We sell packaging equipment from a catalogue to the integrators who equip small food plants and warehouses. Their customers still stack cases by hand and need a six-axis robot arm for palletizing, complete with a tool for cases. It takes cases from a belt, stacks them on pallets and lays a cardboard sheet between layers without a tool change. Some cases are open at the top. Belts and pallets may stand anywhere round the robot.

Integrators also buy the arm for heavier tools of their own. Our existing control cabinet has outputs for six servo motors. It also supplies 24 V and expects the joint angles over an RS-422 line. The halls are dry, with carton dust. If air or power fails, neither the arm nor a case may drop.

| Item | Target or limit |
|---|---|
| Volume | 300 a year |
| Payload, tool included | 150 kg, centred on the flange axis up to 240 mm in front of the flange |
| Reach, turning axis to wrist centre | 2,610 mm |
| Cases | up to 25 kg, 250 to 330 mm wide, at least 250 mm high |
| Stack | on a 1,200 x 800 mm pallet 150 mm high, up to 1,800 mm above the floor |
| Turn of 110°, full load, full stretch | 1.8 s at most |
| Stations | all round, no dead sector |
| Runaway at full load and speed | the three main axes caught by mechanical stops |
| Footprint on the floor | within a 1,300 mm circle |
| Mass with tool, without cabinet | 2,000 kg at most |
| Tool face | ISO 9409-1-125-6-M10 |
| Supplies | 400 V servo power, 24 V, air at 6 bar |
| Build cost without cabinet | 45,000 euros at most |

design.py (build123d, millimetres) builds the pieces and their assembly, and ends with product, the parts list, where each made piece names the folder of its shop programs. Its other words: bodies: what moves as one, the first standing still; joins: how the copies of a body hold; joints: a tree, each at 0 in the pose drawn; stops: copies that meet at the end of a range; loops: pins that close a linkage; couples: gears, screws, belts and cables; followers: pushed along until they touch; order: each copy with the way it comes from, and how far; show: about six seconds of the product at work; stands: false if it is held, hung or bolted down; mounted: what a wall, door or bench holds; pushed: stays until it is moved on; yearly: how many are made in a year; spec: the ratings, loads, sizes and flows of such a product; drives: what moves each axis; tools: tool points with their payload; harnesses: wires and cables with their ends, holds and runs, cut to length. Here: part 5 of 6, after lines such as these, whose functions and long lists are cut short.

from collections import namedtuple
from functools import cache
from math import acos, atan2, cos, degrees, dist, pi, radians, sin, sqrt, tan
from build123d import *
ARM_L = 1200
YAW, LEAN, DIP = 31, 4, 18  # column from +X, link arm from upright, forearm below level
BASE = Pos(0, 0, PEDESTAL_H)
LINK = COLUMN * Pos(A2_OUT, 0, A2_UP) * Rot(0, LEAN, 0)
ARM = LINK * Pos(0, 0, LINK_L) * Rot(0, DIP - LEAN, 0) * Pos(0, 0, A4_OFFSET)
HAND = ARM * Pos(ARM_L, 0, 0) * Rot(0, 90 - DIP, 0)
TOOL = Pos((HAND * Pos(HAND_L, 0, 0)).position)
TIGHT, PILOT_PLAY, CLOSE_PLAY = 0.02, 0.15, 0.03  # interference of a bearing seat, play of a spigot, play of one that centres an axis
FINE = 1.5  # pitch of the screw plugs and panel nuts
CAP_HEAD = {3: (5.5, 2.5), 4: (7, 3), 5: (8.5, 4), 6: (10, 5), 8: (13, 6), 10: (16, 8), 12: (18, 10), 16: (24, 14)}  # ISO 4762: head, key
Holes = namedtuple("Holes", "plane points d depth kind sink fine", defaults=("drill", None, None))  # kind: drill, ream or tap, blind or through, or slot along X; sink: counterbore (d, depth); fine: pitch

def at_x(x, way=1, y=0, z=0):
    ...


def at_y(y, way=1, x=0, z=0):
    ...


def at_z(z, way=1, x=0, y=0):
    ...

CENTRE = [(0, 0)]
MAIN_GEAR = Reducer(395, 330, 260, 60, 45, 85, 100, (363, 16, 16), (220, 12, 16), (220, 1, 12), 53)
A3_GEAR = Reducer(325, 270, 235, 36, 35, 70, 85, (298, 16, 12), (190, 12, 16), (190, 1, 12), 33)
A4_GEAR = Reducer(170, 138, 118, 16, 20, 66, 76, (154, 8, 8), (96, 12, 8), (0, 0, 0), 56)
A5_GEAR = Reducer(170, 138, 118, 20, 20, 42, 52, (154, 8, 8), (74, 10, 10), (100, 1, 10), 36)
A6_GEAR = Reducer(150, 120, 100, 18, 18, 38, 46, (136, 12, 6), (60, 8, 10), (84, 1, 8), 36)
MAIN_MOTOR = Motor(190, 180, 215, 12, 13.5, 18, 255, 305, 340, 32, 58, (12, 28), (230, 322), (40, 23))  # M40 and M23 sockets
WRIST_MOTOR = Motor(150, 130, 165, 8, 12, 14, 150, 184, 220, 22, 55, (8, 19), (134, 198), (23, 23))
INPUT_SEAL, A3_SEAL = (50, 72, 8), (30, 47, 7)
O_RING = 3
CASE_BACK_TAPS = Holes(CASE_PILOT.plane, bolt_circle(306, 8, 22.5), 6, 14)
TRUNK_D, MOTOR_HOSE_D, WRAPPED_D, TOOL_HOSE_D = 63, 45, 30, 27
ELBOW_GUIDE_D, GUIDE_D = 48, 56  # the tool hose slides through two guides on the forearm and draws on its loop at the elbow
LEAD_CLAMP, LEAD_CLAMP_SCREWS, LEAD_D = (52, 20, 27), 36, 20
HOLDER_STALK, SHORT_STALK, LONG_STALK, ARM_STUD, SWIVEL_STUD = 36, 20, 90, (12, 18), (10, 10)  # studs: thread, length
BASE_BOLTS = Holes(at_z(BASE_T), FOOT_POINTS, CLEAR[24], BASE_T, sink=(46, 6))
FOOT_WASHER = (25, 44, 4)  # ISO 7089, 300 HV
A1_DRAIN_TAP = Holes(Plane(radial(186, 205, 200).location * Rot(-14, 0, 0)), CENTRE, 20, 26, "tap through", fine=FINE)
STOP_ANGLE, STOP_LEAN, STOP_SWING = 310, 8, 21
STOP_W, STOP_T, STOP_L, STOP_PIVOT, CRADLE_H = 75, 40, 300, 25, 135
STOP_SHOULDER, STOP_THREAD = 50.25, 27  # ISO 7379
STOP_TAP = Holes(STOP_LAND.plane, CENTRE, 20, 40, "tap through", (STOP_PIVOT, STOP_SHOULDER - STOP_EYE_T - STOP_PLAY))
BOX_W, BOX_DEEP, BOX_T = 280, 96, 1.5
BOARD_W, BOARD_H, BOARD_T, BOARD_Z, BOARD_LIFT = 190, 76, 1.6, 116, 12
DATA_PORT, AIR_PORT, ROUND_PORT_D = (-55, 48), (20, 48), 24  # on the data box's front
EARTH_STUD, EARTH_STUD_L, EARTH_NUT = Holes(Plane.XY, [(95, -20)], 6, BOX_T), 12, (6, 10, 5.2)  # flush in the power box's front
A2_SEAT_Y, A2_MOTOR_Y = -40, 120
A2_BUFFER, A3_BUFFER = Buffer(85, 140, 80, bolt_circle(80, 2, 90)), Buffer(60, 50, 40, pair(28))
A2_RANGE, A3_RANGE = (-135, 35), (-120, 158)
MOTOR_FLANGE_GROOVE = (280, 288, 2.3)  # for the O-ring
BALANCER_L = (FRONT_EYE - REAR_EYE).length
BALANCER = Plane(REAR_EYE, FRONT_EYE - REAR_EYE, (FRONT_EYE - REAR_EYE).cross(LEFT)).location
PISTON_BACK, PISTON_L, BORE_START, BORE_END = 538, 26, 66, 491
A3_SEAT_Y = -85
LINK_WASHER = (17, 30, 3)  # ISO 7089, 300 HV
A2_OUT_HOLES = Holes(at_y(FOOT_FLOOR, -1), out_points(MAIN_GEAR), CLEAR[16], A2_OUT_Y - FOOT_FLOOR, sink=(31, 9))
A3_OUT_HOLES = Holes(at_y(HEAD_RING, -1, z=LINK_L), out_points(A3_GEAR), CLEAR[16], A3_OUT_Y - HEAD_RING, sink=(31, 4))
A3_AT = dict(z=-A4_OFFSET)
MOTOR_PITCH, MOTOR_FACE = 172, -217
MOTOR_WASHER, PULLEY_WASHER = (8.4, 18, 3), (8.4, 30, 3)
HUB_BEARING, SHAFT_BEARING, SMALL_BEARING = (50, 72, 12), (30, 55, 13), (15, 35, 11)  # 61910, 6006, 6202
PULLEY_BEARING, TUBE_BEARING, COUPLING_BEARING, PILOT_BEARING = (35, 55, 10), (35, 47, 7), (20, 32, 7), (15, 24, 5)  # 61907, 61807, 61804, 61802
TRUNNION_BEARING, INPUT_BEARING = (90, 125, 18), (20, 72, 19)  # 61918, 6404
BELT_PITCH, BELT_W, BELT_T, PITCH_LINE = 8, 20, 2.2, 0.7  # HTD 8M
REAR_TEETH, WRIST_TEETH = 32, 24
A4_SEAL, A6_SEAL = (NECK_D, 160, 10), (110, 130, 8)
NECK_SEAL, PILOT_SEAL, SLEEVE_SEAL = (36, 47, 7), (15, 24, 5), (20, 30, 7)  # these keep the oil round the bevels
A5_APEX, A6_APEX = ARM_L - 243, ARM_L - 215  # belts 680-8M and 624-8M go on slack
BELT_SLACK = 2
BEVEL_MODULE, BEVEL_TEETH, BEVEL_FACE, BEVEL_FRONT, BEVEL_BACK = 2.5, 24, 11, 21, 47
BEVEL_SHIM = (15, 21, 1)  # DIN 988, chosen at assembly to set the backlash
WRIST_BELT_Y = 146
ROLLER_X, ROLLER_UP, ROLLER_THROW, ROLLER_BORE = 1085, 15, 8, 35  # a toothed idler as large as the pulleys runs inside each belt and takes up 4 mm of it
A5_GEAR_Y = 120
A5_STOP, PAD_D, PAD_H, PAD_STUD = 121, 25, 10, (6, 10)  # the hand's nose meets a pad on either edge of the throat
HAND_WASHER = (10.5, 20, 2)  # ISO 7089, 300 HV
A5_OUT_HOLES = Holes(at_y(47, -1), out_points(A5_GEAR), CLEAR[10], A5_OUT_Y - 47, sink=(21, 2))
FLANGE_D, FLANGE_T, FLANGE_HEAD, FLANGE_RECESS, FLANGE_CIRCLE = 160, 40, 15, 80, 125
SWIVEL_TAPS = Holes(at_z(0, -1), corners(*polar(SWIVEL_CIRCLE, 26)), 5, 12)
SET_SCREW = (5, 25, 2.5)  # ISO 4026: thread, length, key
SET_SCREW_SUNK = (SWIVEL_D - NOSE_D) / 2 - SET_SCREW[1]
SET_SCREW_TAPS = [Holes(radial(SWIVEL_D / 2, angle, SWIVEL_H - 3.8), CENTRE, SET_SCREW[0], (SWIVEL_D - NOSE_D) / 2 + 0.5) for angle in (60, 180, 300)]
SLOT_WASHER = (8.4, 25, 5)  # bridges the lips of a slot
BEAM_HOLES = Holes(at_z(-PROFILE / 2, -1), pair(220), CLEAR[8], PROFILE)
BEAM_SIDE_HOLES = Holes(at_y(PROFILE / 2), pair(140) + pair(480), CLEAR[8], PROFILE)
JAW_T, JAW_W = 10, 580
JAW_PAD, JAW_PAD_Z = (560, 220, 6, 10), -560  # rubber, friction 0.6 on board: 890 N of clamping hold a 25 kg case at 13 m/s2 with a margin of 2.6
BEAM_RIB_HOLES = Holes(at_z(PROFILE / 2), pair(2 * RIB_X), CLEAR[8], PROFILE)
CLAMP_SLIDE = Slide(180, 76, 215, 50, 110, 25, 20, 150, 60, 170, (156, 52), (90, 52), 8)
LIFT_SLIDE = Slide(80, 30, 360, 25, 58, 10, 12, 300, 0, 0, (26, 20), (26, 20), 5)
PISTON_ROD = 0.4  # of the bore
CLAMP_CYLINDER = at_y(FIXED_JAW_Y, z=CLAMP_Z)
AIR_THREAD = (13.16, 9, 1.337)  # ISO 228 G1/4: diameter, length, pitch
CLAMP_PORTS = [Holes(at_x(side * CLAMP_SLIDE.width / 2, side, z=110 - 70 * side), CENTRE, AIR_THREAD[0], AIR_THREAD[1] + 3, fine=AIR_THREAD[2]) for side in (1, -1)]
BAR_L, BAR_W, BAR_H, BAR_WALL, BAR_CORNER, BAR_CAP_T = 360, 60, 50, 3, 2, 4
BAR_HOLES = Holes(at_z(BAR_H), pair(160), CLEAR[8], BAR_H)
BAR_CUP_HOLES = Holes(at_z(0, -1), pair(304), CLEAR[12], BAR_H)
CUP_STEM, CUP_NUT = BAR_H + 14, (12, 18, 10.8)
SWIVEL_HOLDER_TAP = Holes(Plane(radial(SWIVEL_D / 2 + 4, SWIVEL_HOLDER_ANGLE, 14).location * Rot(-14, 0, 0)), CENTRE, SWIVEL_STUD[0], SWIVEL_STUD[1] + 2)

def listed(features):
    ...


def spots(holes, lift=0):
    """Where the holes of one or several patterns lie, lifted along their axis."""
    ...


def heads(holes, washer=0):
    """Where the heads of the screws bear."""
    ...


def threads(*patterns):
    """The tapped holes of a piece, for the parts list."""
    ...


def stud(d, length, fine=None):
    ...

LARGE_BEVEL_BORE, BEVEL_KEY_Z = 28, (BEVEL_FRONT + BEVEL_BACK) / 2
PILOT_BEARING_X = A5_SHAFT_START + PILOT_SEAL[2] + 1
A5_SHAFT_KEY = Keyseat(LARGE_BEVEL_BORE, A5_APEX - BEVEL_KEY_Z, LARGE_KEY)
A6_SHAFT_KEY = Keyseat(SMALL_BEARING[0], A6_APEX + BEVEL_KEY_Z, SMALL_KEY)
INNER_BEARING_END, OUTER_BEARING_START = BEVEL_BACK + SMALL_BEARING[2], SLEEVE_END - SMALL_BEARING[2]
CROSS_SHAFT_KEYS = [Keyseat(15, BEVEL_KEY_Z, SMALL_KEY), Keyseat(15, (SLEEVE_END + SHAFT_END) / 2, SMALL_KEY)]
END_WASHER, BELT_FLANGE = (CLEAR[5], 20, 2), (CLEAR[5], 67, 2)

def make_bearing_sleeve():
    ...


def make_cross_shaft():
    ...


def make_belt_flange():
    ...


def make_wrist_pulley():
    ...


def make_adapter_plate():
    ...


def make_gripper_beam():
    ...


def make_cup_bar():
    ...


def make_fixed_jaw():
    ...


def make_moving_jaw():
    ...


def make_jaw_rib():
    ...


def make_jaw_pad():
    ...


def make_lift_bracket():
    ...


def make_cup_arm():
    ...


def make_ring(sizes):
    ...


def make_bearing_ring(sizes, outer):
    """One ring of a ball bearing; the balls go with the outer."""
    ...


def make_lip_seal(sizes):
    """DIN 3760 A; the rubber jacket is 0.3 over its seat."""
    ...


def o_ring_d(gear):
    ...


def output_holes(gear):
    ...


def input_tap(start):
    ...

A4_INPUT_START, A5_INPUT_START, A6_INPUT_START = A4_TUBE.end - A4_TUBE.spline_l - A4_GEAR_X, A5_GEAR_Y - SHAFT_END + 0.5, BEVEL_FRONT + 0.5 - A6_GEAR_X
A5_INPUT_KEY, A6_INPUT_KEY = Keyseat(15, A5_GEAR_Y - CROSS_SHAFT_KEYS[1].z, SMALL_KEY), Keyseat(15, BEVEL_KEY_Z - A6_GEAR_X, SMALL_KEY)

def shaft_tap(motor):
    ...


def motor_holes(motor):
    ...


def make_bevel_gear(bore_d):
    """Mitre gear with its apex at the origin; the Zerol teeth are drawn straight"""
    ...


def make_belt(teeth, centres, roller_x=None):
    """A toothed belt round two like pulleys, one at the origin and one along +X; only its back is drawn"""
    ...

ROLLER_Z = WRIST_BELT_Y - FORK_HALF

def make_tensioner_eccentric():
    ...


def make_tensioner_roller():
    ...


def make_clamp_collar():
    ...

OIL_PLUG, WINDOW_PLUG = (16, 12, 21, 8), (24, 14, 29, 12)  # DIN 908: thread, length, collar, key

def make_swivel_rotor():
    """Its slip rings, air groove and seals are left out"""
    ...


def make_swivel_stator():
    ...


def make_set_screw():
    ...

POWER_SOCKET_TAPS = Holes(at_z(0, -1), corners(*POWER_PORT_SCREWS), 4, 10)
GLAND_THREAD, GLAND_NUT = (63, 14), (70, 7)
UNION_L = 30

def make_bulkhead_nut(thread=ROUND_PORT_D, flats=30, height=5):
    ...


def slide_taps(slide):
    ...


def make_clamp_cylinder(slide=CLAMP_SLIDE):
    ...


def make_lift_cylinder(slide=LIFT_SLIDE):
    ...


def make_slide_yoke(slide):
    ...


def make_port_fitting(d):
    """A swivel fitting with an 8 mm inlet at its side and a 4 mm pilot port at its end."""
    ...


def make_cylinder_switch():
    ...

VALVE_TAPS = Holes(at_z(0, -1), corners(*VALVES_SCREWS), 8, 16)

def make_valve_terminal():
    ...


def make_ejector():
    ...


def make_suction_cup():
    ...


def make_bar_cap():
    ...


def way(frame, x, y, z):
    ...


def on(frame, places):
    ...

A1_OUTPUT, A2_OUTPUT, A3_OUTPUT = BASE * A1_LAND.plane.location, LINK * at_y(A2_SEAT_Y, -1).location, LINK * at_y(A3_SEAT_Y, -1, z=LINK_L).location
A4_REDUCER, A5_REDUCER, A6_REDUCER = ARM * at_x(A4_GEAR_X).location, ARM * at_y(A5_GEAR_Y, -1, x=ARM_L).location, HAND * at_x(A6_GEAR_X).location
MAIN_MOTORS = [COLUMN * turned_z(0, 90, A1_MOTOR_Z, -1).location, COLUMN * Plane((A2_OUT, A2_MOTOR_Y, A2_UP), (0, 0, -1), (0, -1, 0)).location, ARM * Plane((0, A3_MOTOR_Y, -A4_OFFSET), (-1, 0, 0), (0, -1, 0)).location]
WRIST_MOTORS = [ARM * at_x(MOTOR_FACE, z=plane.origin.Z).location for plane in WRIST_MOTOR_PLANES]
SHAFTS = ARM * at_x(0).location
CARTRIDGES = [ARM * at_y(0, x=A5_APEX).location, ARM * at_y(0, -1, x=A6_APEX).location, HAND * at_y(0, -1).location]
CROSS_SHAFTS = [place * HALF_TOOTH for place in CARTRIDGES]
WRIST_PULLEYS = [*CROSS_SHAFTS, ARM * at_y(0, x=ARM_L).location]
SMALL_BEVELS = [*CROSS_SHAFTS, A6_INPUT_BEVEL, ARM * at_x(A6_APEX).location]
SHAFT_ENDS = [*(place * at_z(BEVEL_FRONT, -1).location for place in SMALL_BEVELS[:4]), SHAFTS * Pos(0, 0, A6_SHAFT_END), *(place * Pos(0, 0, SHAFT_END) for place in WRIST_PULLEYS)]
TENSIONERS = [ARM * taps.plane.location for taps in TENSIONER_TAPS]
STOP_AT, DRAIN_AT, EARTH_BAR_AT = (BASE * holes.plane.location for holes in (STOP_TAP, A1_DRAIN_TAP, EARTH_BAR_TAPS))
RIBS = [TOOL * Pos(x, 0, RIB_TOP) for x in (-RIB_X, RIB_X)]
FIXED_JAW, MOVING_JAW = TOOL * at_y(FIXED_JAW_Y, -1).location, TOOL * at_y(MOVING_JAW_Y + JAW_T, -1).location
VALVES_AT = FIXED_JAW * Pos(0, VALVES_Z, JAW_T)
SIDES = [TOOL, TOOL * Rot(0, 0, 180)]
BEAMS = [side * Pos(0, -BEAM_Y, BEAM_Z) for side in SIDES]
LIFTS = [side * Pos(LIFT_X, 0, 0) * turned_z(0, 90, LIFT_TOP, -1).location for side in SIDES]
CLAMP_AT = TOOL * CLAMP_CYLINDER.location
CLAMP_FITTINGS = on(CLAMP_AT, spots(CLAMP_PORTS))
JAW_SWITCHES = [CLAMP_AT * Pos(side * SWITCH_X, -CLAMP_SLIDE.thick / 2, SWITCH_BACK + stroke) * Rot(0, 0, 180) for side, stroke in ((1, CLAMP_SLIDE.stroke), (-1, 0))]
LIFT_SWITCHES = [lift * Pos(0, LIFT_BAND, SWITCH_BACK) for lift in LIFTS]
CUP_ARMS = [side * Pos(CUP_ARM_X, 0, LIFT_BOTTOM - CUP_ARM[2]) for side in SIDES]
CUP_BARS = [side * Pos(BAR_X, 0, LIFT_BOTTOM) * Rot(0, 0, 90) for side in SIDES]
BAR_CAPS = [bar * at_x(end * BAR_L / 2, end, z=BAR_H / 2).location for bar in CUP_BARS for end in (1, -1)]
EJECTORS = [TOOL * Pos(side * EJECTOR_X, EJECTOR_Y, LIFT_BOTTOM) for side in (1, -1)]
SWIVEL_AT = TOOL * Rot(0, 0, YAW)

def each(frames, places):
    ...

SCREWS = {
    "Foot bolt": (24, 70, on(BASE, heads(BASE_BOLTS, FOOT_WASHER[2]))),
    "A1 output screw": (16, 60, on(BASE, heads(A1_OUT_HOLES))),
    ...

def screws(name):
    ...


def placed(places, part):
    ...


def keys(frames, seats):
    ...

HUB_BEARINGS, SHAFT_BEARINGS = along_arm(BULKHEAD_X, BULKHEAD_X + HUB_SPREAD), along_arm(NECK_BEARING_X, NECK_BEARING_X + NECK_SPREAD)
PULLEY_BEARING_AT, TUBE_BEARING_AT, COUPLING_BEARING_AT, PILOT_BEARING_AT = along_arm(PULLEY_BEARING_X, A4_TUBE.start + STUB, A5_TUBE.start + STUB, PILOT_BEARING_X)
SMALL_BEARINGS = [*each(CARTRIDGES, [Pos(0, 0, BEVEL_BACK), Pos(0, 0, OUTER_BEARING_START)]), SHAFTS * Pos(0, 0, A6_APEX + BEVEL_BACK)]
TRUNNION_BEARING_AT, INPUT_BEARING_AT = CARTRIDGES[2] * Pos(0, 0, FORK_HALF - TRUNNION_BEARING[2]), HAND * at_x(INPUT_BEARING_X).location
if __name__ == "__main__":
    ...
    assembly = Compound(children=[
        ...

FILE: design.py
        ARM * at_x(PILOT_BEARING_X - 0.5, -1).location * make_lip_seal(PILOT_SEAL),  # Pilot seal-1
        *placed(each(CARTRIDGES, [Pos(0, 0, OUTER_BEARING_START - SLEEVE_SEAL[2] - 1)]), make_lip_seal(SLEEVE_SEAL)),  # Sleeve seal
        PULLEY_BEARING_AT * make_bearing_ring(PULLEY_BEARING, False),  # Pulley bearing inner-1
        PULLEY_BEARING_AT * make_bearing_ring(PULLEY_BEARING, True),  # Pulley bearing outer-1
        TUBE_BEARING_AT * make_bearing_ring(TUBE_BEARING, False),  # Tube bearing inner-1
        TUBE_BEARING_AT * make_bearing_ring(TUBE_BEARING, True),  # Tube bearing outer-1
        COUPLING_BEARING_AT * make_bearing_ring(COUPLING_BEARING, False),  # Coupling bearing inner-1
        COUPLING_BEARING_AT * make_bearing_ring(COUPLING_BEARING, True),  # Coupling bearing outer-1
        PILOT_BEARING_AT * make_bearing_ring(PILOT_BEARING, False),  # Pilot bearing inner-1
        PILOT_BEARING_AT * make_bearing_ring(PILOT_BEARING, True),  # Pilot bearing outer-1
        *placed(HUB_BEARINGS, make_bearing_ring(HUB_BEARING, False)),  # Hub bearing inner
        *placed(HUB_BEARINGS, make_bearing_ring(HUB_BEARING, True)),  # Hub bearing outer
        *placed(SHAFT_BEARINGS, make_bearing_ring(SHAFT_BEARING, False)),  # Shaft bearing inner
        *placed(SHAFT_BEARINGS, make_bearing_ring(SHAFT_BEARING, True)),  # Shaft bearing outer
        *placed(SMALL_BEARINGS, make_bearing_ring(SMALL_BEARING, False)),  # Small bearing inner
        *placed(SMALL_BEARINGS, make_bearing_ring(SMALL_BEARING, True)),  # Small bearing outer
        TRUNNION_BEARING_AT * make_bearing_ring(TRUNNION_BEARING, False),  # Trunnion bearing inner-1
        TRUNNION_BEARING_AT * make_bearing_ring(TRUNNION_BEARING, True),  # Trunnion bearing outer-1
        INPUT_BEARING_AT * make_bearing_ring(INPUT_BEARING, False),  # Input bearing inner-1
        INPUT_BEARING_AT * make_bearing_ring(INPUT_BEARING, True),  # Input bearing outer-1
        *placed(CARTRIDGES, make_bearing_sleeve()),  # Bearing sleeve
        *placed(CROSS_SHAFTS, make_cross_shaft()),  # Cross shaft
        *placed(WRIST_PULLEYS, make_wrist_pulley()),  # Wrist pulley
        *placed(SMALL_BEVELS, make_bevel_gear(SMALL_BEARING[0] - TIGHT)),  # Bevel gear
        *placed(each(SMALL_BEVELS, [Pos(0, 0, BEVEL_BACK - BEVEL_SHIM[2])]), make_ring(BEVEL_SHIM)),  # Bevel shim
        ARM * at_x(A5_APEX, -1).location * make_bevel_gear(LARGE_BEVEL_BORE),  # Hollow bevel gear-1
        ARM * at_x(A6_APEX + BEVEL_FRONT, -1).location * make_clamp_collar(),  # Clamp collar-1
        *placed(SHAFT_ENDS[:5], make_ring(END_WASHER)),  # End washer
        *placed(SHAFT_ENDS[5:], make_belt_flange()),  # Belt flange
        *placed(TENSIONERS, make_tensioner_eccentric()),  # Tensioner eccentric
        *placed(each(TENSIONERS, [Pos(0, 0, ROLLER_Z)]), make_tensioner_roller()),  # Tensioner roller
        ARM * at_y(WRIST_BELT_Y, x=A5_APEX).location * make_belt(WRIST_TEETH, ARM_L - A5_APEX, ROLLER_X - A5_APEX),  # A5 belt-1
        ARM * at_y(-WRIST_BELT_Y, -1, x=A6_APEX).location * make_belt(WRIST_TEETH, ARM_L - A6_APEX, ROLLER_X - A6_APEX),  # A6 belt-1
        *keys(CROSS_SHAFTS, CROSS_SHAFT_KEYS) + keys([SHAFTS], [A6_SHAFT_KEY]) + keys([A5_REDUCER], [A5_INPUT_KEY]) + keys([A6_REDUCER], [A6_INPUT_KEY]),  # Small key
        *keys([SHAFTS], [A5_SHAFT_KEY]),  # Large key

        SWIVEL_AT * make_swivel_stator(),  # Swivel stator-1
        TOOL * make_swivel_rotor(),  # Swivel rotor-1
        *placed(on(SWIVEL_AT, spots(SET_SCREW_TAPS, -SET_SCREW_SUNK)), make_set_screw()),  # Swivel set screw
        TOOL * make_adapter_plate(),  # Adapter plate-1
        *placed(BEAMS, make_gripper_beam()),  # Gripper beam
        FIXED_JAW * make_fixed_jaw(),  # Fixed jaw-1
        MOVING_JAW * make_moving_jaw(),  # Moving jaw-1
        *placed(RIBS, make_jaw_rib()),  # Jaw rib
        *placed([FIXED_JAW * Pos(0, JAW_PAD_Z, -JAW_PAD[2]), MOVING_JAW * Pos(0, JAW_PAD_Z, JAW_T)], make_jaw_pad()),  # Jaw pad
        CLAMP_AT * make_clamp_cylinder(),  # Clamp cylinder-1
        TOOL * CLAMP_CYLINDER.offset(CLAMP_SLIDE.out).location * make_slide_yoke(CLAMP_SLIDE),  # Clamp yoke-1
        CLAMP_FITTINGS[0] * make_port_fitting(15),  # Pilot tee-1
        CLAMP_FITTINGS[1] * make_port_fitting(20),  # Check valve-1
        *placed(JAW_SWITCHES + LIFT_SWITCHES, make_cylinder_switch()),  # Cylinder switch
        VALVES_AT * make_valve_terminal(),  # Valve terminal-1
        *placed(SIDES, make_lift_bracket()),  # Lift bracket
        *placed(LIFTS, make_lift_cylinder()),  # Lift cylinder
        *placed(each(LIFTS, [Pos(0, 0, LIFT_SLIDE.out)]), make_slide_yoke(LIFT_SLIDE)),  # Lift yoke
        *placed(CUP_ARMS, make_cup_arm()),  # Cup arm
        *placed(CUP_BARS, make_cup_bar()),  # Cup bar
        *placed(EJECTORS, make_ejector()),  # Ejector
        *placed(each(CUP_BARS, spots(BAR_CUP_HOLES)), make_suction_cup()),  # Suction cup
        *placed(each(CUP_BARS, spots(BAR_CUP_HOLES, -BAR_H - CUP_NUT[2])), make_bulkhead_nut(*CUP_NUT)),  # Cup nut
        *placed(BAR_CAPS, make_bar_cap()),  # Bar cap

        *placed(on(LINK, heads(A2_OUT_HOLES) + heads(A3_OUT_HOLES)), make_ring(LINK_WASHER)),  # Link washer
        *placed(on(BASE, heads(BASE_BOLTS)), make_ring(FOOT_WASHER)),  # Foot washer
        *placed(on(HAND, heads(A5_OUT_HOLES)), make_ring(HAND_WASHER)),  # Hand washer
        *placed(each(WRIST_MOTORS, heads(motor_holes(WRIST_MOTOR))), make_ring(MOTOR_WASHER)),  # Motor washer
        *placed(on(BEAMS[0], heads(BEAM_SIDE_HOLES)) + each(BEAMS, heads(BEAM_HOLES)) + each(CUP_BARS, heads(BAR_HOLES)) + each(BEAMS, heads(BEAM_RIB_HOLES)), make_ring(SLOT_WASHER)),  # Slot washer
        *screws("Foot bolt"),  # Foot bolt
        *screws("A1 output screw"),  # A1 output screw
        *screws("A1 case screw"),  # A1 case screw
        *screws("A2 case screw"),  # A2 case screw
        *screws("A2 output screw"),  # A2 output screw
        *screws("A3 output screw"),  # A3 output screw
        *screws("A3 case screw"),  # A3 case screw
        *screws("Main motor screw"),  # Main motor screw
        *screws("A1 draw screw"),  # A1 draw screw
        *screws("A2 draw screw"),  # A2 draw screw
        *screws("A3 draw screw"),  # A3 draw screw
        *screws("Retainer screw"),  # Retainer screw
        *screws("Tensioner screw"),  # Tensioner screw
        *screws("Earth screw"),  # Earth screw
        *screws("Earth bar screw"),  # Earth bar screw
        *screws("Bonding screw"),  # Bonding screw
        *screws("Wrist motor screw"),  # Wrist motor screw
        *screws("Pulley screw"),  # Pulley screw
        *screws("Base cover screw"),  # Base cover screw
        *screws("Box plate screw"),  # Box plate screw
        *screws("Box screw"),  # Box screw
        *screws("Board screw"),  # Board screw
        *screws("Connector screw"),  # Connector screw
        *screws("Trunk clamp screw"),  # Trunk clamp screw
        *screws("Twin clamp screw"),  # Twin clamp screw
        *screws("Lead clamp screw"),  # Lead clamp screw
        *screws("Buffer screw"),  # Buffer screw
        *screws("Motor flange screw"),  # Motor flange screw
        *screws("Hood screw"),  # Hood screw
        *screws("Pin screw"),  # Pin screw
        *screws("Lug pin screw"),  # Lug pin screw
        *screws("Motor plate screw"),  # Motor plate screw
        *screws("Counterweight screw"),  # Counterweight screw
        *screws("Extension screw"),  # Extension screw
        *screws("Wrist root screw"),  # Wrist root screw
        *screws("A4 case screw"),  # A4 case screw
        *screws("A4 output screw"),  # A4 output screw
        *screws("A5 case screw"),  # A5 case screw
        *screws("A5 output screw"),  # A5 output screw
        *screws("A6 case screw"),  # A6 case screw
        *screws("Flange screw"),  # Flange screw
        *screws("Sleeve screw"),  # Sleeve screw
        *screws("Shaft end screw"),  # Shaft end screw
        *screws("Throat cap screw"),  # Throat cap screw
        *screws("Trunnion screw"),  # Trunnion screw
        *screws("Hand cap screw"),  # Hand cap screw
        *screws("Wrist cover screw"),  # Wrist cover screw
        *screws("Adapter screw"),  # Adapter screw
        *screws("Swivel screw"),  # Swivel screw
        *screws("Beam screw"),  # Beam screw
        *screws("Fixed jaw screw"),  # Fixed jaw screw
        *screws("Valve screw"),  # Valve screw
        *screws("Clamp cylinder screw"),  # Clamp cylinder screw
        *screws("Moving jaw screw"),  # Moving jaw screw
        *screws("Rib screw"),  # Rib screw
        *screws("Rib beam screw"),  # Rib beam screw
        *screws("Bracket screw"),  # Bracket screw
        *screws("Lift cylinder screw"),  # Lift cylinder screw
        *screws("Cup arm screw"),  # Cup arm screw
        *screws("Cup bar screw"),  # Cup bar screw
        *screws("Ejector screw"),  # Ejector screw
    ])


# ================================================================ Product
def some(name, *numbers):
    return [f"{name}-{n}" for n in numbers]


def span(name, first, last):
    return some(name, *range(first, last + 1))


def one(*names):
    return [f"{name}-1" for name in names]


def every(*names):
    return [copy for name in names for copy in span(name, 1, len(SCREWS[name][2]))]


ORANGE, BLACK = "#e8661c paint", "#1c1d1f paint"
IRON, LIGHT_CAST, LIGHT, MILD, SHEET, C45, TOUGH = "ductile iron", "aluminium A356", "aluminium 6061-T6", "mild steel S235", "steel DC01", "steel C45", "alloy steel 42CrMo4"
TUBING, FRAMING, GREY_IRON, FOAM, RUBBER = "structural steel S355", "aluminium 6063-T6", "cast iron", "foam", "rubber NR"
MADE = [
    (MILD, BLACK, ["Floor plate", "Pedestal tube", "Top plate", "Box plate"]),
    (SHEET, BLACK, ["Base cover", "Data box", "Power box", "Cable hood"]),
    (IRON, ORANGE, ["Base frame", "Column"]),
    (GREY_IRON, BLACK, ["Counterweight"]),
    (LIGHT_CAST, ORANGE, ["Link arm", "Arm housing", "Motor plate", "Arm extension", "Wrist root", "Wrist fork", "Swing housing", "Wrist cover"]),
    (LIGHT, ORANGE, ["A1 motor flange", "Throat cap", "Hand cap"]),
    (TOUGH, "steel", ["Tool flange", "Balancer pin", "A4 drive hub", "A5 drive hub", "A6 coupling shaft", "A5 wrist shaft", "A6 wrist shaft", "Cross shaft"]),
    (C45, "blackened steel", ["Pin cap"]),
    (C45, "steel", ["Trunnion", "Bearing sleeve", "Bearing spacer", "Hub spacer", "Shaft spacer", "Setting ring", "Reference pin", "A4 motor pulley", "A5 motor pulley", "Wrist pulley"]),
    (TOUGH, ORANGE, ["Lug pin"]),
    (TUBING, BLACK, ["Stop bar"]),
    (FOAM, "black rubber", ["Box gasket"]),
    (RUBBER, "black rubber", ["Jaw pad"]),
    (TUBING, "steel", ["A4 tube", "A5 tube", "A6 tube"]),
    (LIGHT, "black anodised aluminium", ["Adapter plate", "Cup arm"]),
    (LIGHT, "aluminium", ["Fixed jaw", "Moving jaw", "Jaw rib"]),
    (FRAMING, "aluminium", ["Gripper beam", "Cup bar"]),
    (MILD, "zinc steel", ["Lift bracket", "Bearing retainer", "Belt flange"]),
    ("FR4", "green plastic", ["Resolver board"]),
]


def bought(what, finish, grams, material="steel", **more):
    return {"bought": what, "finish": finish, "material": material, "grams": grams, **more}


def reducer_parts(name, what, gear, grams, finish):
    taps = {} if gear is A4_GEAR else {"threads": threads(output_holes(gear))}
    back = {"threads": threads(CASE_BACK_TAPS)} if gear is MAIN_GEAR else {}
    return {f"{name} reducer case": bought(what, finish, grams[0], **back), f"{name} reducer output": bought(what, "steel", grams[1], **taps), f"{name} reducer bearing": bought(what, "chrome", grams[2]),
            f"{name} reducer O ring": {"bought": f"ORING {o_ring_d(gear)}x{O_RING}"}}


def motor_parts(name, motor, what, grams):
    return {f"{name} stator": bought(what, BLACK, grams[0]), f"{name} rotor": bought(what, "steel", grams[1], threads=threads(shaft_tap(motor))), f"{name} brake": bought(what, BLACK, grams[2]), f"{name} resolver": bought(what, "#2b2f36 paint", grams[3])}


def bearing_parts(name, what, grams):
    return {f"{name} bearing inner": bought(what, "steel", 0.25 * grams), f"{name} bearing outer": bought(what, "steel", 0.75 * grams)}


# A1 to A3 and the bevels in fork and hand run in gear oil ISO VG 150; the faces round the oil take flange sealant. The wrist's reducers come sealed and greased.
MAIN_REDUCER = "two-stage cycloidal reducer, size 700, 7000 N m, with input gear"
ELBOW_REDUCER = "two-stage cycloidal reducer, size 500, 4900 N m, with input gear"
WRIST_REDUCERS = {"A4": "sealed hollow-shaft cycloidal reducer, size 170, 700 N m, 100:1, long pattern on taper-roller bearings for 3000 N m of tilt", "A5": "sealed cycloidal reducer, size 170, 700 N m, 105:1", "A6": "sealed cycloidal reducer, size 150, 410 N m, 81:1"}
COUNTERBALANCER = "hydropneumatic counterbalance cylinder 80/32 with diaphragm accumulator and gauge"  # 4 l, filled to 40 bar; its eyes have plain bearings
TENSIONER = "eccentric tensioner with toothed idler 24-8M-20 on ball bearings"
SWIVEL = f"flat through-bore swivel, bore {FLANGE_D + 1}: one air passage for 10 bar and a slip ring of 12 ways for 2 A"
CLAMP_UNIT, LIFT_UNIT = (f"guided pneumatic {kind} {s.bore} x {s.stroke}, 6 bar" for kind, s in (("cylinder", CLAMP_SLIDE), ("round cylinder", LIFT_SLIDE)))
PIECES = {
    **{name: {"folder": name.lower().replace(" ", "_"), "material": material, "finish": finish} for material, finish, names in MADE for name in names},
    **{name: {"bought": f"ISO4762 M{d}x{length}"} if d in CAP_HEAD else {"bought": f"ISO4017 M{d}x{length}", "finish": "blackened steel"} for name, (d, length, _) in SCREWS.items()},
    "Foot washer": {"bought": "ISO7089 M24", "finish": "blackened steel"},
    **reducer_parts("Main", MAIN_REDUCER, MAIN_GEAR, (39000, 53000, 3500), ORANGE),
    **reducer_parts("A3", ELBOW_REDUCER, A3_GEAR, (13000, 36000, 2300), ORANGE),
    **reducer_parts("A4", WRIST_REDUCERS["A4"], A4_GEAR, (3200, 5000, 300), "steel"),
    **reducer_parts("A5", WRIST_REDUCERS["A5"], A5_GEAR, (2600, 4700, 300), "steel"),
    **reducer_parts("A6", WRIST_REDUCERS["A6"], A6_GEAR, (2100, 2900, 170), "steel"),
    "Motor flange O ring": {"bought": f"ORING {MOTOR_FLANGE_GROOVE[0]}x{O_RING}"},
    "A1 input gear": bought(MAIN_REDUCER, "steel", 700),
    "A2 input gear": bought(MAIN_REDUCER, "steel", 1300),
    "A3 input gear": bought(ELBOW_REDUCER, "steel", 1200),
    "A4 reducer input": bought(WRIST_REDUCERS["A4"], "steel", 1150),
    "A5 reducer input": bought(WRIST_REDUCERS["A5"], "steel", 600, threads=threads(input_tap(A5_INPUT_START))),
    "A6 reducer input": bought(WRIST_REDUCERS["A6"], "steel", 750, threads=threads(input_tap(A6_INPUT_START))),
    **motor_parts("Main", MAIN_MOTOR, "AC servo motor 400 V, 36 N m at 22 A, 90 N m peak, 3200 rpm, with 24 V 70 N m holding brake and resolver", (19000, 9000, 4000, 1000)),
    **motor_parts("Wrist", WRIST_MOTOR, "AC servo motor 400 V, 11 N m at 10 A, 28 N m peak, 4500 rpm, with 24 V 22 N m holding brake and resolver", (7000, 3200, 1800, 600)),
    **bearing_parts("Hub", "sealed ball bearing 61910, 50 x 72 x 12", 140),
    **bearing_parts("Pulley", "sealed ball bearing 61907 C3, 35 x 55 x 10", 80),
    **bearing_parts("Tube", "sealed ball bearing 61807 C3, 35 x 47 x 7", 30),
    **bearing_parts("Coupling", "sealed ball bearing 61804 C3, 20 x 32 x 7", 18),
    **bearing_parts("Pilot", "ball bearing 61802 C3, 15 x 24 x 5", 7),
    **bearing_parts("Shaft", "ball bearing 6006, 30 x 55 x 13", 120),
    **bearing_parts("Small", "sealed ball bearing 6202, 15 x 35 x 11", 45),
    **bearing_parts("Trunnion", "sealed ball bearing 61918 C3, 90 x 125 x 18", 590),
    **bearing_parts("Input", "ball bearing 6404, 20 x 72 x 19", 400),
    **{name: bought(f"radial shaft seal {sizes[0]} x {sizes[1]} x {sizes[2]}", "black rubber", grams, "rubber FKM")
       for name, sizes, grams in (("Input seal", INPUT_SEAL, 25), ("A3 input seal", A3_SEAL, 14), ("A4 seal", A4_SEAL, 90), ("A6 seal", A6_SEAL, 50), ("Neck seal", NECK_SEAL, 10), ("Pilot seal", PILOT_SEAL, 3), ("Sleeve seal", SLEEVE_SEAL, 5))},
    "Balancer barrel": bought(COUNTERBALANCER, BLACK, 22000),
    "Balancer rod": bought(COUNTERBALANCER, "chrome", 5200),
    "Accumulator": bought(COUNTERBALANCER, BLACK, 9000),
    "Accumulator guard": bought(COUNTERBALANCER, BLACK, 900),
    "Pressure gauge": bought(COUNTERBALANCER, "chrome", 200),
    "Bevel gear": bought("hardened and ground Zerol mitre gear, module 2.5, 24 teeth, bore 15 N7", "steel", 210),
    "Hollow bevel gear": bought("hardened and ground Zerol mitre gear, module 2.5, 24 teeth, bore 28", "steel", 190),
    **{name: bought(f"toothed belt HTD {spans + teeth * BELT_PITCH}-8M-{BELT_W}", "black rubber", 70, "rubber CR")
       for name, teeth, spans in (("Rear belt", REAR_TEETH, 2 * MOTOR_PITCH), ("A5 belt", WRIST_TEETH, 2 * (ARM_L - A5_APEX) + BELT_SLACK), ("A6 belt", WRIST_TEETH, 2 * (ARM_L - A6_APEX) + BELT_SLACK))},
    "Small key": bought("parallel key DIN 6885 A 5 x 5 x 18", "steel", 3),
    "Large key": bought("parallel key DIN 6885 A 6 x 6 x 18", "steel", 5),
    "End washer": bought("shaft end washer 5.5 x 20 x 2", "steel", 5),
    "Link washer": {"bought": "ISO7089 M16"},
    "Hand washer": {"bought": "ISO7089 M10"},
    "Motor washer": bought("thick washer 8.4 x 18 x 3", "zinc steel", 5),
    "Pulley washer": bought("shaft end washer 8.4 x 30 x 3", "steel", 15),
    "Bevel shim": bought("shim ring DIN 988 15 x 21 x 1", "steel", 1),
    "Slot washer": bought("thick washer 8.4 x 25 x 5", "zinc steel", 17),
    "Clamp collar": bought("slit clamp collar 15 x 34 x 13 with its screw", "blackened steel", 70),

    "Tensioner eccentric": bought(TENSIONER, "steel", 250),
    "Tensioner roller": bought(TENSIONER, "steel", 240),
    "Dowel": {"bought": "ISO2338 12x30"},
    "Foot dowel": {"bought": "ISO2338 20x60"},
    "Tool dowel": {"bought": "ISO2338 10x20"},
    "Arm dowel": {"bought": "ISO2338 10x24"},
    "A5 dowel": {"bought": "ISO2338 10x24"},
    "A6 dowel": {"bought": "ISO2338 8x20"},
    "Anchor": bought("resin floor anchor M20 with washer and nut", "zinc steel", 300),
    **{name: bought(f"solid polyurethane block buffer {buffer.radial} x {buffer.axial} x {buffer.height} on a steel plate", "black plastic", grams, "TPU") for name, buffer, grams in (("A2 buffer", A2_BUFFER, 1540), ("A3 buffer", A3_BUFFER, 220))},
    "Stop screw": bought("shoulder screw ISO 7379 25 x 50, M20", "blackened steel", 370, threads=stud(STOP_TAP.d, STOP_THREAD)),
    "Drain union": bought("bulkhead hose union M20 x 1.5 with screw cap", "zinc steel", 130, threads=stud(A1_DRAIN_TAP.d, UNION_L, FINE)),
    "Circlip": bought("circlip DIN 471 40 x 1.75", "blackened steel", 7, "spring steel", flexible=True),
    "Lock washer": bought("serrated lock washer DIN 6798 A 6.4", "zinc steel", 0.4),
    "Earth stud": {"bought": f"STUD M6x{EARTH_STUD_L}"},
    "Earth nut": {"bought": "ISO4032 M6"},
    "Earth bar": bought("protective earth terminal bar, 8 ways to 16 mm2", "brass", 130, "brass"),
    "Oil plug": bought("screw plug DIN 908 M16 x 1.5 with sealing ring", "blackened steel", 24, threads=stud(16, 12, FINE)),
    "Window plug": bought("screw plug DIN 908 M24 x 1.5", "blackened steel", 60, threads=stud(*WINDOW_PLUG[:2], FINE)),
    "Wrist buffer": bought(f"polyurethane buffer {PAD_D} x {PAD_H} with M6 stud", "black plastic", 14, threads=stud(*PAD_STUD)),
    "Gauge cartridge": bought("mastering gauge cartridge M12 with cap", "steel", 40, threads=stud(12, 12)),
    "Arm plug": bought("snap-in blanking plug 80", "black plastic", 25, "HDPE"),
    "Cover plug": bought("snap-in blanking plug 50", "black plastic", 9, "HDPE"),
    "Box pillar": bought("spacer bolt M5", "zinc steel", 60, threads=stud(5, 6) + threads(Holes(at_z(BOX_DEEP - BOX_T), CENTRE, 5, 12))),
    "Board pillar": bought("spacer bolt M3 x 12", "brass", 3, "brass", threads=stud(3, 6) + threads(Holes(at_z(BOARD_LIFT), CENTRE, 3, 7))),
    "Motor connector": bought("heavy-duty modular connector 24 B, 12 contacts of 40 A, 24 of 16 A and earth, housing and hood", "#8d9094 paint", 800, "aluminium", threads=threads(POWER_SOCKET_TAPS)),
    "Panel socket": bought("M23 panel socket, 12 contacts", "zinc steel", 70, "zinc", threads=stud(ROUND_PORT_D, 14, FINE)),
    "Air inlet": bought("bulkhead elbow for 10 mm air hose", "grey plastic", 60, "brass", threads=stud(ROUND_PORT_D, 14, FINE)),
    "Blanking plug": bought("blanking plug M24 x 1.5 with seal", "grey plastic", 9, "PA6", threads=stud(*WINDOW_PLUG[:2], FINE)),
    "Panel nut": bought("lock nut M24 x 1.5, flat", "zinc steel", 12, threads=threads(Holes(at_z(5), CENTRE, ROUND_PORT_D, 5, fine=FINE))),
    "Data gland": bought("split EMC cable gland M63, nickel-plated brass, IP65, with screen brush and seal for six cables and a hose", "chrome", 230, "brass", threads=stud(*GLAND_THREAD, FINE)),
    "Power gland": bought("split EMC cable gland M63, nickel-plated brass, IP65, with screen brush and seal for seven cables", "chrome", 220, "brass", threads=stud(*GLAND_THREAD, FINE)),
    "Gland nut": bought("EMC lock nut M63 x 1.5 with cutting edges, flat", "chrome", 65, "brass", threads=threads(Holes(at_z(GLAND_NUT[1]), CENTRE, GLAND_THREAD[0], GLAND_NUT[1], fine=FINE))),
    "Trunk clamp": bought(f"split conduit clamp {TRUNK_D}", "black plastic", 110, "PA6"),
    "Twin clamp": bought(f"split twin conduit clamp {MOTOR_HOSE_D} and {TOOL_HOSE_D}", "black plastic", 110, "PA6"),
    "Lead clamp": bought(f"split cable clamp {LEAD_D}", "black plastic", 20, "PA6"),
    "Motor hose holder": bought(f"split ring conduit holder {WRAPPED_D} on M12 stalk", "black plastic", 130, threads=stud(*ARM_STUD)),
    "Elbow hose guide": bought(f"split ring conduit guide {ELBOW_GUIDE_D} on long M12 stalk", "black plastic", 190, threads=stud(*ARM_STUD)),
    "Hose guide": bought(f"split ring conduit guide {GUIDE_D} on M12 stalk", "black plastic", 130, threads=stud(*ARM_STUD)),
    "Tool hose holder": bought(f"split ring conduit holder {TOOL_HOSE_D} on M10 stalk", "black plastic", 120, threads=stud(*SWIVEL_STUD)),
    "Swivel stator": bought(SWIVEL, "black anodised aluminium", 900, "aluminium", threads=threads(SWIVEL_HOLDER_TAP, *SET_SCREW_TAPS)),
    "Swivel set screw": {"bought": f"ISO4026 M{SET_SCREW[0]}x{SET_SCREW[1]}"},
    "Swivel rotor": bought(SWIVEL, "black anodised aluminium", 550, "aluminium", threads=threads(SWIVEL_TAPS)),
    "Clamp cylinder": bought(CLAMP_UNIT, "aluminium", 5200, "aluminium", threads=threads(slide_taps(CLAMP_SLIDE)[0], *CLAMP_PORTS)),
    "Clamp yoke": bought(CLAMP_UNIT, "steel", 4800, threads=threads(slide_taps(CLAMP_SLIDE)[1])),
    "Lift cylinder": bought(LIFT_UNIT, "steel", 520, "aluminium", threads=threads(slide_taps(LIFT_SLIDE)[0])),
    "Lift yoke": bought(LIFT_UNIT, "steel", 850, threads=threads(slide_taps(LIFT_SLIDE)[1])),
    "Check valve": bought("pilot-operated check valve G1/4 for 8 mm hose, 4 mm pilot", "black plastic", 60, "aluminium", threads=stud(*AIR_THREAD)),
    "Pilot tee": bought("swivel push-in tee G1/4 for 8 and 4 mm hose", "black plastic", 30, "aluminium", threads=stud(*AIR_THREAD)),
    "Cylinder switch": bought("magnetic cylinder switch 24 V PNP with clamp screw, lead and M8 plug", "black plastic", 2, "PA6"),
    "Valve terminal": bought("valve terminal 24 V, five valves, a pressure switch and six sensor inputs, in a case", "#dcdcd6 plastic", 1800, "aluminium", threads=threads(VALVE_TAPS)),
    "Ejector": bought("multi-stage vacuum ejector with vacuum switch, 6 bar", "#2c2f6a plastic", 520, "PA6"),
    "Suction cup": bought("flat suction cup 50 on M12 bulkhead stem", "black plastic", 35, "aluminium", threads=stud(CUP_NUT[0], CUP_STEM)),
    "Cup nut": {"bought": "ISO4032 M12"},
    "Bar cap": bought(f"ribbed plug for tube {BAR_W} x {BAR_H}", "#a4a6ab plastic", 16, "HDPE"),
}


def motor_case(name, k):
    return [f"{name} {part}-{k}" for part in ("stator", "brake", "resolver")]


def motor_screws(name, k):
    return span(f"{name} motor screw", 4 * k - 3, 4 * k)


def reducer_case(name, k=1):
    return [f"{name} reducer case-{k}", *span(f"{name} reducer bearing", 2 * k - 1, 2 * k)]


def reducer(name, k=1):
    return [*reducer_case(name, k), f"{name} reducer output-{k}", *([f"{name} reducer input-1"] if name in WRIST_REDUCERS else [])]


END_DISCS = span("End washer", 1, 5) + span("Belt flange", 1, 4)


def shaft_end(*numbers):
    return [END_DISCS[k - 1] for k in numbers] + some("Shaft end screw", *numbers)


def sleeve(k):
    return [f"Bearing sleeve-{k}", f"Sleeve seal-{k}", *span("Small bearing outer", 2 * k - 1, 2 * k), *span("Sleeve screw", 4 * k - 3, 4 * k)]


def cross_shaft(k):
    return [f"Cross shaft-{k}", f"Bevel gear-{k}", f"Bevel shim-{k}", f"Wrist pulley-{k}", *span("Small bearing inner", 2 * k - 1, 2 * k), *span("Small key", 2 * k - 1, 2 * k), *shaft_end(k, k + 5)]


def cup_unit(k):
    return [*(f"{name}-{k}" for name in ("Lift yoke", "Cup arm", "Cup bar", "Ejector")), *span("Cup arm screw", 4 * k - 3, 4 * k), *span("Slot washer", 2 * k + 7, 2 * k + 8),
            *(copy for name in ("Cup bar screw", "Ejector screw", "Suction cup", "Cup nut", "Bar cap") for copy in span(name, 2 * k - 1, 2 * k))]


BODIES = {
    "base": one("Floor plate", "Pedestal tube", "Top plate", "Base frame", "Main reducer output"),
    "stop bar": one("Stop bar"),
    "column": [*one("Column", "Cable hood", "A1 motor flange", "Motor flange O ring", "Balancer pin", "Pin cap", "Pin screw", "Twin clamp"), "Trunk clamp-2", *reducer_case("Main", 1), *reducer_case("Main", 2), *motor_case("Main", 1), *motor_case("Main", 2),
               *(copy for name in ("Main reducer O ring", "Input seal", "Gauge cartridge", "Twin clamp screw") for copy in span(name, 1, 2)), *span("A2 buffer", 1, 2), *span("Buffer screw", 1, 4), *span("Oil plug", 1, 3), *span("Lead clamp", 1, 3), *span("Trunk clamp screw", 3, 4),
               *span("Main motor screw", 1, 8), *every("A1 case screw", "A2 case screw", "Motor flange screw", "Hood screw", "Lead clamp screw")],
    "link arm": [*one("Link arm", "A3 reducer output", "Lug pin", "Circlip"), "Main reducer output-2", "Gauge cartridge-3", "Reference pin-2", *span("Twin clamp", 2, 3), *span("Twin clamp screw", 3, 6), *span("A3 buffer", 1, 2), *span("Buffer screw", 5, 8),
                 *span("Dowel", 2, 3), *span("Link washer", 1, 24), *every("A2 output screw", "A3 output screw", "Lug pin screw")],
    "forearm": [*one("Arm housing", "Arm plug", "Motor plate", "Counterweight", "Arm extension", "Wrist root", "A3 reducer O ring", "A4 reducer O ring", "A3 input seal", "A4 seal", "Bearing retainer", "Motor hose holder", "Elbow hose guide", "Hose guide"), "Reference pin-3",
                *reducer_case("A3"), *reducer_case("A4"), *motor_case("Main", 3), *motor_screws("Main", 3), *(copy for k in (1, 2, 3) for copy in motor_case("Wrist", k)), *span("Dowel", 4, 5), *span("Oil plug", 6, 7),
                *(copy for name in ("Hub bearing outer", "Rear belt", "Window plug") for copy in span(name, 1, 2)), *span("Arm dowel", 1, 2), *span("Motor washer", 1, 12),
                *every("A3 case screw", "A4 case screw", "Wrist motor screw", "Retainer screw", "Motor plate screw", "Counterweight screw", "Extension screw", "Wrist root screw")],
    "wrist": [*one("Wrist fork", "Throat cap", "A4 reducer output", "A5 reducer O ring", "Bearing spacer", "Neck seal", "Trunnion bearing outer", "A5 belt", "A6 belt"), "Small bearing outer-7", *span("Oil plug", 4, 5), *span("Gauge cartridge", 4, 5),
              *reducer_case("A5"), *sleeve(1), *sleeve(2), *(copy for name in ("Shaft bearing outer", "Wrist cover", "Cover plug", "Tensioner eccentric", "Wrist buffer") for copy in span(name, 1, 2)),
              *every("Tensioner screw", "A4 output screw", "A5 case screw", "Throat cap screw", "Wrist cover screw")],
    "hand": [*one("Swing housing", "Trunnion", "Hand cap", "A5 reducer output", "A6 reducer O ring", "A6 seal", "Trunnion bearing inner", "Input bearing outer", "Swivel stator", "Tool hose holder"), *span("Swivel set screw", 1, 3), "Gauge cartridge-6", "Reference pin-4", *reducer_case("A6"), *sleeve(3),
             *span("Oil plug", 8, 9), "A5 dowel-1", *span("Hand washer", 1, 10), *every("A5 output screw", "A6 case screw", "Trunnion screw", "Hand cap screw")],
    "tool": [*one("Tool flange", "A6 reducer output", "Tool dowel", "Adapter plate", "Fixed jaw", "Clamp cylinder", "Pilot tee", "Check valve", "Valve terminal", "Swivel rotor", "A6 dowel"), *span("Cylinder switch", 1, 4),
             *(copy for name in ("Gripper beam", "Jaw rib", "Lift bracket", "Lift cylinder") for copy in span(name, 1, 2)), *span("Slot washer", 1, 8), *span("Slot washer", 13, 16), "Jaw pad-1",
             *every("Flange screw", "Rib screw", "Rib beam screw", "Adapter screw", "Swivel screw", "Beam screw", "Fixed jaw screw", "Valve screw", "Clamp cylinder screw", "Bracket screw", "Lift cylinder screw")],
    "jaw": [*one("Clamp yoke", "Moving jaw"), "Jaw pad-2", *every("Moving jaw screw")],
    "right cups": cup_unit(1),
    "left cups": cup_unit(2),
    "balancer": one("Balancer barrel", "Accumulator", "Accumulator guard", "Pressure gauge"),
    "balancer rod": one("Balancer rod"),
    **{f"A{k} rotor": [f"Main rotor-{k}", f"A{k} input gear-1", f"A{k} draw screw-1"] for k in (1, 2, 3)},
    **{f"A{k + 3} rotor": [f"A{k + 3} motor pulley-1", *(f"{name}-{k}" for name in ("Wrist rotor", "Pulley washer", "Pulley screw"))] for k in (1, 2)},
    "A4 shaft": [*one("A4 drive hub", "A4 tube", "A4 reducer input", "Hub spacer", "Pulley bearing outer", "Tube bearing outer"), *span("Hub bearing inner", 1, 2)],
    "A5 shaft": [*one("A5 drive hub", "A5 tube", "A5 wrist shaft", "Hollow bevel gear", "Large key", "Shaft spacer", "Setting ring", "Pilot seal"), *span("Shaft bearing inner", 1, 2),
                 *one("Pulley bearing inner", "Tube bearing inner", "Coupling bearing outer", "Pilot bearing outer")],
    "A6 shaft": [*one("A6 coupling shaft", "A6 tube", "A6 wrist shaft", "Clamp collar", "Coupling bearing inner", "Pilot bearing inner"), "Wrist rotor-3", "Bevel gear-5", "Bevel shim-5", "Small bearing inner-7", "Small key-7", *shaft_end(5)],
    "A5 roller": ["Tensioner roller-1"],
    "A6 roller": ["Tensioner roller-2"],
    "A5 cross shaft": cross_shaft(1),
    "A6 cross shaft": cross_shaft(2),
    "A6 hand shaft": cross_shaft(3),
    "A5 input": ["A5 reducer input-1", "Wrist pulley-4", "Small key-8", *shaft_end(9)],
    "A6 input": ["A6 reducer input-1", "Input bearing inner-1", "Bevel gear-4", "Bevel shim-4", "Small key-9", *shaft_end(4)],
}


def hinge(name, parent, child, frame, limits=None, now=0):
    """A hinge about a frame's Z; limits are the controller's angles, now is the angle as drawn."""
    return {"name": name, "type": "hinge", "on": parent, "moves": child, "at": frame.position, "axis": way(frame, 0, 0, 1), **({"range": [limit - now for limit in limits]} if limits else {})}


def spins(name, parent, frame):
    return hinge(name, parent, name, frame)


def slide(name, parent, child, frame, back, forth):
    return {"name": name, "type": "slide", "on": parent, "moves": child, "at": frame.position, "axis": way(frame, 0, 0, 1), "range": [back, forth]}


PISTON_AT = BALANCER_L - PISTON_BACK
SLIDES = [
    (slide("clamp", "tool", "jaw", CLAMP_AT, -CLAMP_SLIDE.out, CLAMP_SLIDE.stroke - CLAMP_SLIDE.out), one("Clamp cylinder", "Clamp yoke")),
    *((slide(f"{side} lift", "tool", f"{side} cups", LIFTS[k - 1], -LIFT_SLIDE.out, LIFT_SLIDE.stroke - LIFT_SLIDE.out), [f"Lift cylinder-{k}", f"Lift yoke-{k}"]) for k, side in ((1, "right"), (2, "left"))),
    (slide("balancer stroke", "balancer", "balancer rod", BALANCER * at_x(BORE_END).location, BORE_START - PISTON_AT, BORE_END - PISTON_L - PISTON_AT), one("Balancer barrel", "Balancer rod")),
]
JOINTS = [
    # The hoses follow the whole ranges. The cell's program keeps the gripper off the forearm and the pedestal.
    hinge("A1", "base", "column", A1_OUTPUT, (-185, 185), 90 - YAW),
    hinge("A2", "column", "link arm", LINK * at_y(A2_SEAT_Y).location, A2_RANGE, LEAN - 90),
    hinge("A3", "link arm", "forearm", ARM * at_y(A3_SEAT_Y, **A3_AT).location, A3_RANGE, 90 + DIP - LEAN),
    hinge("A4", "forearm", "wrist", A4_REDUCER, (-350, 350)),
    hinge("A5", "wrist", "hand", HAND * at_y(0).location, (-119, 119), 90 - DIP),
    hinge("A6", "hand", "tool", A6_REDUCER, (-350, 350), YAW),
    spins("A1 rotor", "column", MAIN_MOTORS[0]), spins("A2 rotor", "column", MAIN_MOTORS[1]), spins("A3 rotor", "forearm", MAIN_MOTORS[2]),
    spins("A4 rotor", "forearm", WRIST_MOTORS[0]), spins("A5 rotor", "forearm", WRIST_MOTORS[1]),
    spins("A4 shaft", "forearm", HUB_BEARINGS[0]), spins("A5 shaft", "wrist", SHAFT_BEARINGS[0]), spins("A6 shaft", "wrist", SMALL_BEARINGS[6]),
    spins("A5 cross shaft", "wrist", SMALL_BEARINGS[0]), spins("A6 cross shaft", "wrist", SMALL_BEARINGS[2]), spins("A6 hand shaft", "hand", SMALL_BEARINGS[4]),
    spins("A5 input", "wrist", WRIST_PULLEYS[3] * Pos(0, 0, A5_GEAR_Y)), spins("A6 input", "hand", INPUT_BEARING_AT),
    *(spins(f"{axis} roller", "wrist", place * Pos(0, 0, ROLLER_Z)) for axis, place in zip(("A5", "A6"), TENSIONERS)),
    hinge("balancer swing", "column", "balancer", BALANCER * at_y(0).location, (-22, 16)),
    hinge("trailing stop", "base", "stop bar", STOP_AT * Pos(0, 0, STOP_T / 2), (-STOP_SWING, STOP_SWING), -STOP_SWING),
    *(joint for joint, _ in SLIDES),
]
# The shafts of A5 and A6 also turn with A4, and that of A6 with A5; each ratio is given with the other axes at rest
RATIOS = {"A1": 142, "A2": 183, "A3": 144, "A4": 100, "A5": 105, "A6": 81}
COUPLES = [
    {"follows": "A1 rotor", "drive": "A1", "ratio": -RATIOS["A1"], "between": ["A1 input gear-1", "Main reducer output-1"], "unit": True},
    {"follows": "A2 rotor", "drive": "A2", "ratio": -RATIOS["A2"], "between": ["A2 input gear-1", "Main reducer output-2"], "unit": True},
    {"follows": "A3 rotor", "drive": "A3", "ratio": RATIOS["A3"], "between": ["A3 input gear-1", "A3 reducer output-1"], "unit": True},
    *({"follows": shaft, "drive": axis, "ratio": -RATIOS[axis], "between": one(f"{axis} reducer input", f"{axis} reducer output"), "unit": True} for axis, shaft in (("A4", "A4 shaft"), ("A5", "A5 input"), ("A6", "A6 input"))),
    {"follows": "A4 rotor", "drive": "A4 shaft", "between": one("A4 motor pulley", "A4 drive hub"), "belt": "Rear belt-1"},
    {"follows": "A5 cross shaft", "drive": "A5 input", "between": some("Wrist pulley", 1, 4), "belt": "A5 belt-1"},
    {"follows": "A5 shaft", "drive": "A5 cross shaft", "ratio": 1, "between": one("Hollow bevel gear", "Bevel gear")},
    {"follows": "A5 rotor", "drive": "A5 shaft", "between": one("A5 motor pulley", "A5 drive hub"), "belt": "Rear belt-2"},
    {"follows": "A6 hand shaft", "drive": "A6 input", "ratio": -1, "between": some("Bevel gear", 3, 4)},
    {"follows": "A6 cross shaft", "drive": "A6 hand shaft", "between": some("Wrist pulley", 2, 3), "belt": "A6 belt-1"},
    {"follows": "A6 shaft", "drive": "A6 cross shaft", "ratio": -1, "between": some("Bevel gear", 5, 2)},
]


def servo(axis, name, k, rated, peak, speed, **more):
    return {"joint": axis, "by": [f"{name} stator-{k}", f"{name} rotor-{k}"], "rated": rated, "peak": peak, "speed": speed, "brake": True, **more}


AIR = 0.6  # N/mm2


def pull(unit):
    """The clamp shuts and the lifts rise on the rod side of their pistons."""
    return AIR * pi * unit.bore ** 2 * (1 - PISTON_ROD ** 2) / 4


DRIVES = [
    # The counterbalancer takes up to 5000 N m off A2, which leaves its drive 4200 N m at most. The A6 motor turns with A5 as well as with A4
    servo("A1", "Main", 1, 4300, 11000, 128), servo("A2", "Main", 2, 5600, 14000, 102), servo("A3", "Main", 3, 4400, 11000, 128),
    servo("A4", "Wrist", 1, 700, 1750, 260), servo("A5", "Wrist", 2, 700, 1750, 245, **{"with": "A4"}), servo("A6", "Wrist", 3, 410, 1030, 322, **{"with": "A4"}),
    *({"joint": joint["name"], "by": by, "rated": round(0.9 * pull(unit)), "peak": round(pull(unit)), "speed": 400} for (joint, by), unit in zip(SLIDES, (CLAMP_SLIDE, LIFT_SLIDE, LIFT_SLIDE))),
]


def pressed(seat, *copies):
    return [[copy, seat, "press"] for copy in copies]


JOINS = [
    ["Pedestal tube-1", "Floor plate-1", "weld"], ["Top plate-1", "Pedestal tube-1", "weld"],  # MAG fillets all round
    # Dowels are m6 in H7 and are drawn at their nominal size
    *pressed("Top plate-1", *span("Foot dowel", 1, 2)), *pressed("Power box-1", "Earth stud-1"), *pressed("Base frame-1", "Reference pin-1"), *pressed("Tool flange-1", "Tool dowel-1"),
    *pressed("Main reducer output-1", "Dowel-1"), *pressed("Main reducer output-2", "Dowel-2"), *pressed("A3 reducer output-1", "Dowel-3"), *pressed("A6 reducer output-1", "A6 dowel-1"),
    *pressed("A1 motor flange-1", "Input seal-1"), *pressed("Column-1", "Input seal-2", "Balancer pin-1"), *pressed("Link arm-1", "Reference pin-2"),
    *pressed("Arm housing-1", "A3 input seal-1", "Reference pin-3", "Arm dowel-1", *span("Dowel", 4, 5)), *pressed("Arm extension-1", "Arm dowel-2"),
    *pressed("A4 drive hub-1", "A4 tube-1", *span("Hub bearing inner", 1, 2)), *pressed("A5 drive hub-1", *one("A5 tube", "Pulley bearing inner", "Tube bearing inner")),
    *pressed("A6 coupling shaft-1", *one("A6 tube", "Coupling bearing inner")),
    *([f"{name} bearing outer-1", f"{seat}-1", "glue"] for name, seat in (("Pulley", "A4 drive hub"), ("Tube", "A4 tube"), ("Coupling", "A5 tube"))),  # retaining compound
    *pressed("A5 wrist shaft-1", *one("Large key", "Pilot seal", "Hollow bevel gear"), *span("Shaft bearing inner", 1, 2)), *pressed("Bearing spacer-1", "Neck seal-1"),
    *pressed("A6 wrist shaft-1", "Small key-7", "Bevel gear-5", "Pilot bearing inner-1", "Small bearing inner-7"), ["Clamp collar-1", "A6 wrist shaft-1", "clamp"],
    *(join for k in (1, 2, 3) for join in pressed(f"Cross shaft-{k}", f"Bevel gear-{k}", *span("Small key", 2 * k - 1, 2 * k))), *pressed("A5 reducer input-1", "Small key-8"),
    *pressed("Wrist root-1", "A4 seal-1"), *pressed("Hand cap-1", "A6 seal-1"), *pressed("Throat cap-1", "Small bearing outer-7"),
    *pressed("A5 reducer output-1", "A5 dowel-1"), *pressed("Trunnion-1", "Trunnion bearing inner-1"),
    *pressed("Swing housing-1", "Input bearing outer-1", "Reference pin-4"), *pressed("A6 reducer input-1", "Small key-9", "Input bearing inner-1"),
    *(join for k in (1, 2, 3) for join in pressed(f"Bearing sleeve-{k}", f"Sleeve seal-{k}", *span("Small bearing outer", 2 * k - 1, 2 * k))),
    *pressed("Cup bar-1", *span("Bar cap", 1, 2)), *pressed("Cup bar-2", *span("Bar cap", 3, 4)),
    ["Box gasket-1", "Box plate-1", "glue"], ["Jaw pad-1", "Fixed jaw-1", "glue"], ["Jaw pad-2", "Moving jaw-1", "glue"],
    *([f"Cylinder switch-{k}", cylinder, "clamp"] for k, cylinder in enumerate(some("Clamp cylinder", 1, 1) + span("Lift cylinder", 1, 2), 1)),
    ["Arm plug-1", "Arm housing-1", "snap"], *([f"Cover plug-{k}", f"Wrist cover-{k}", "snap"] for k in (1, 2)),
]


# ---------------------------------------------------------------- Order of assembly
def put(copies, source=None, travel=80):
    return {"put": listed(copies), **({"from": source, "travel": travel} if source else {})}


def group(name, *steps):
    return {"group": name, "steps": list(steps)}


def out(place, sign=1):
    return way(place, 0, 0, sign)


def screw_in(name, first=1, last=None, sunk=0):
    d, length, places = SCREWS[name]
    return put(span(name, first, last or len(places)), out(places[first - 1]), sunk + length + 4)


def put_sideways(name, places, frame, lift):
    """Copies round a frame's Z that are brought in from the side."""
    outward = [(place.position - frame.position).project_to_plane(Plane((0, 0, 0), z_dir=out(frame))).normalized() for place in places]
    return [{"put": [f"{name}-{k}"], "path": [lift * out(place), 120 * side]} for k, (place, side) in enumerate(zip(places, outward), 1)]


def screw_in_sideways(name, frame):
    d, length, places = SCREWS[name]
    return put_sideways(name, places, frame, length + 2)


def bearing(name, k=1):
    return [f"{name} bearing inner-{k}", f"{name} bearing outer-{k}"]


def fit_key(copy, frame):
    return put(copy, way(frame, 1, 0, 0), 8)


def close_end(k):
    return put(END_DISCS[k - 1], out(SHAFT_ENDS[k - 1]), 10), screw_in("Shaft end screw", k, k)


def sealed_reducer(name, k=1, *more):
    return put(reducer(name, k) + list(more)), {"put": [f"{name} reducer O ring-{k}"], "in_place": "opened"}  # the ring is stretched over the spigot
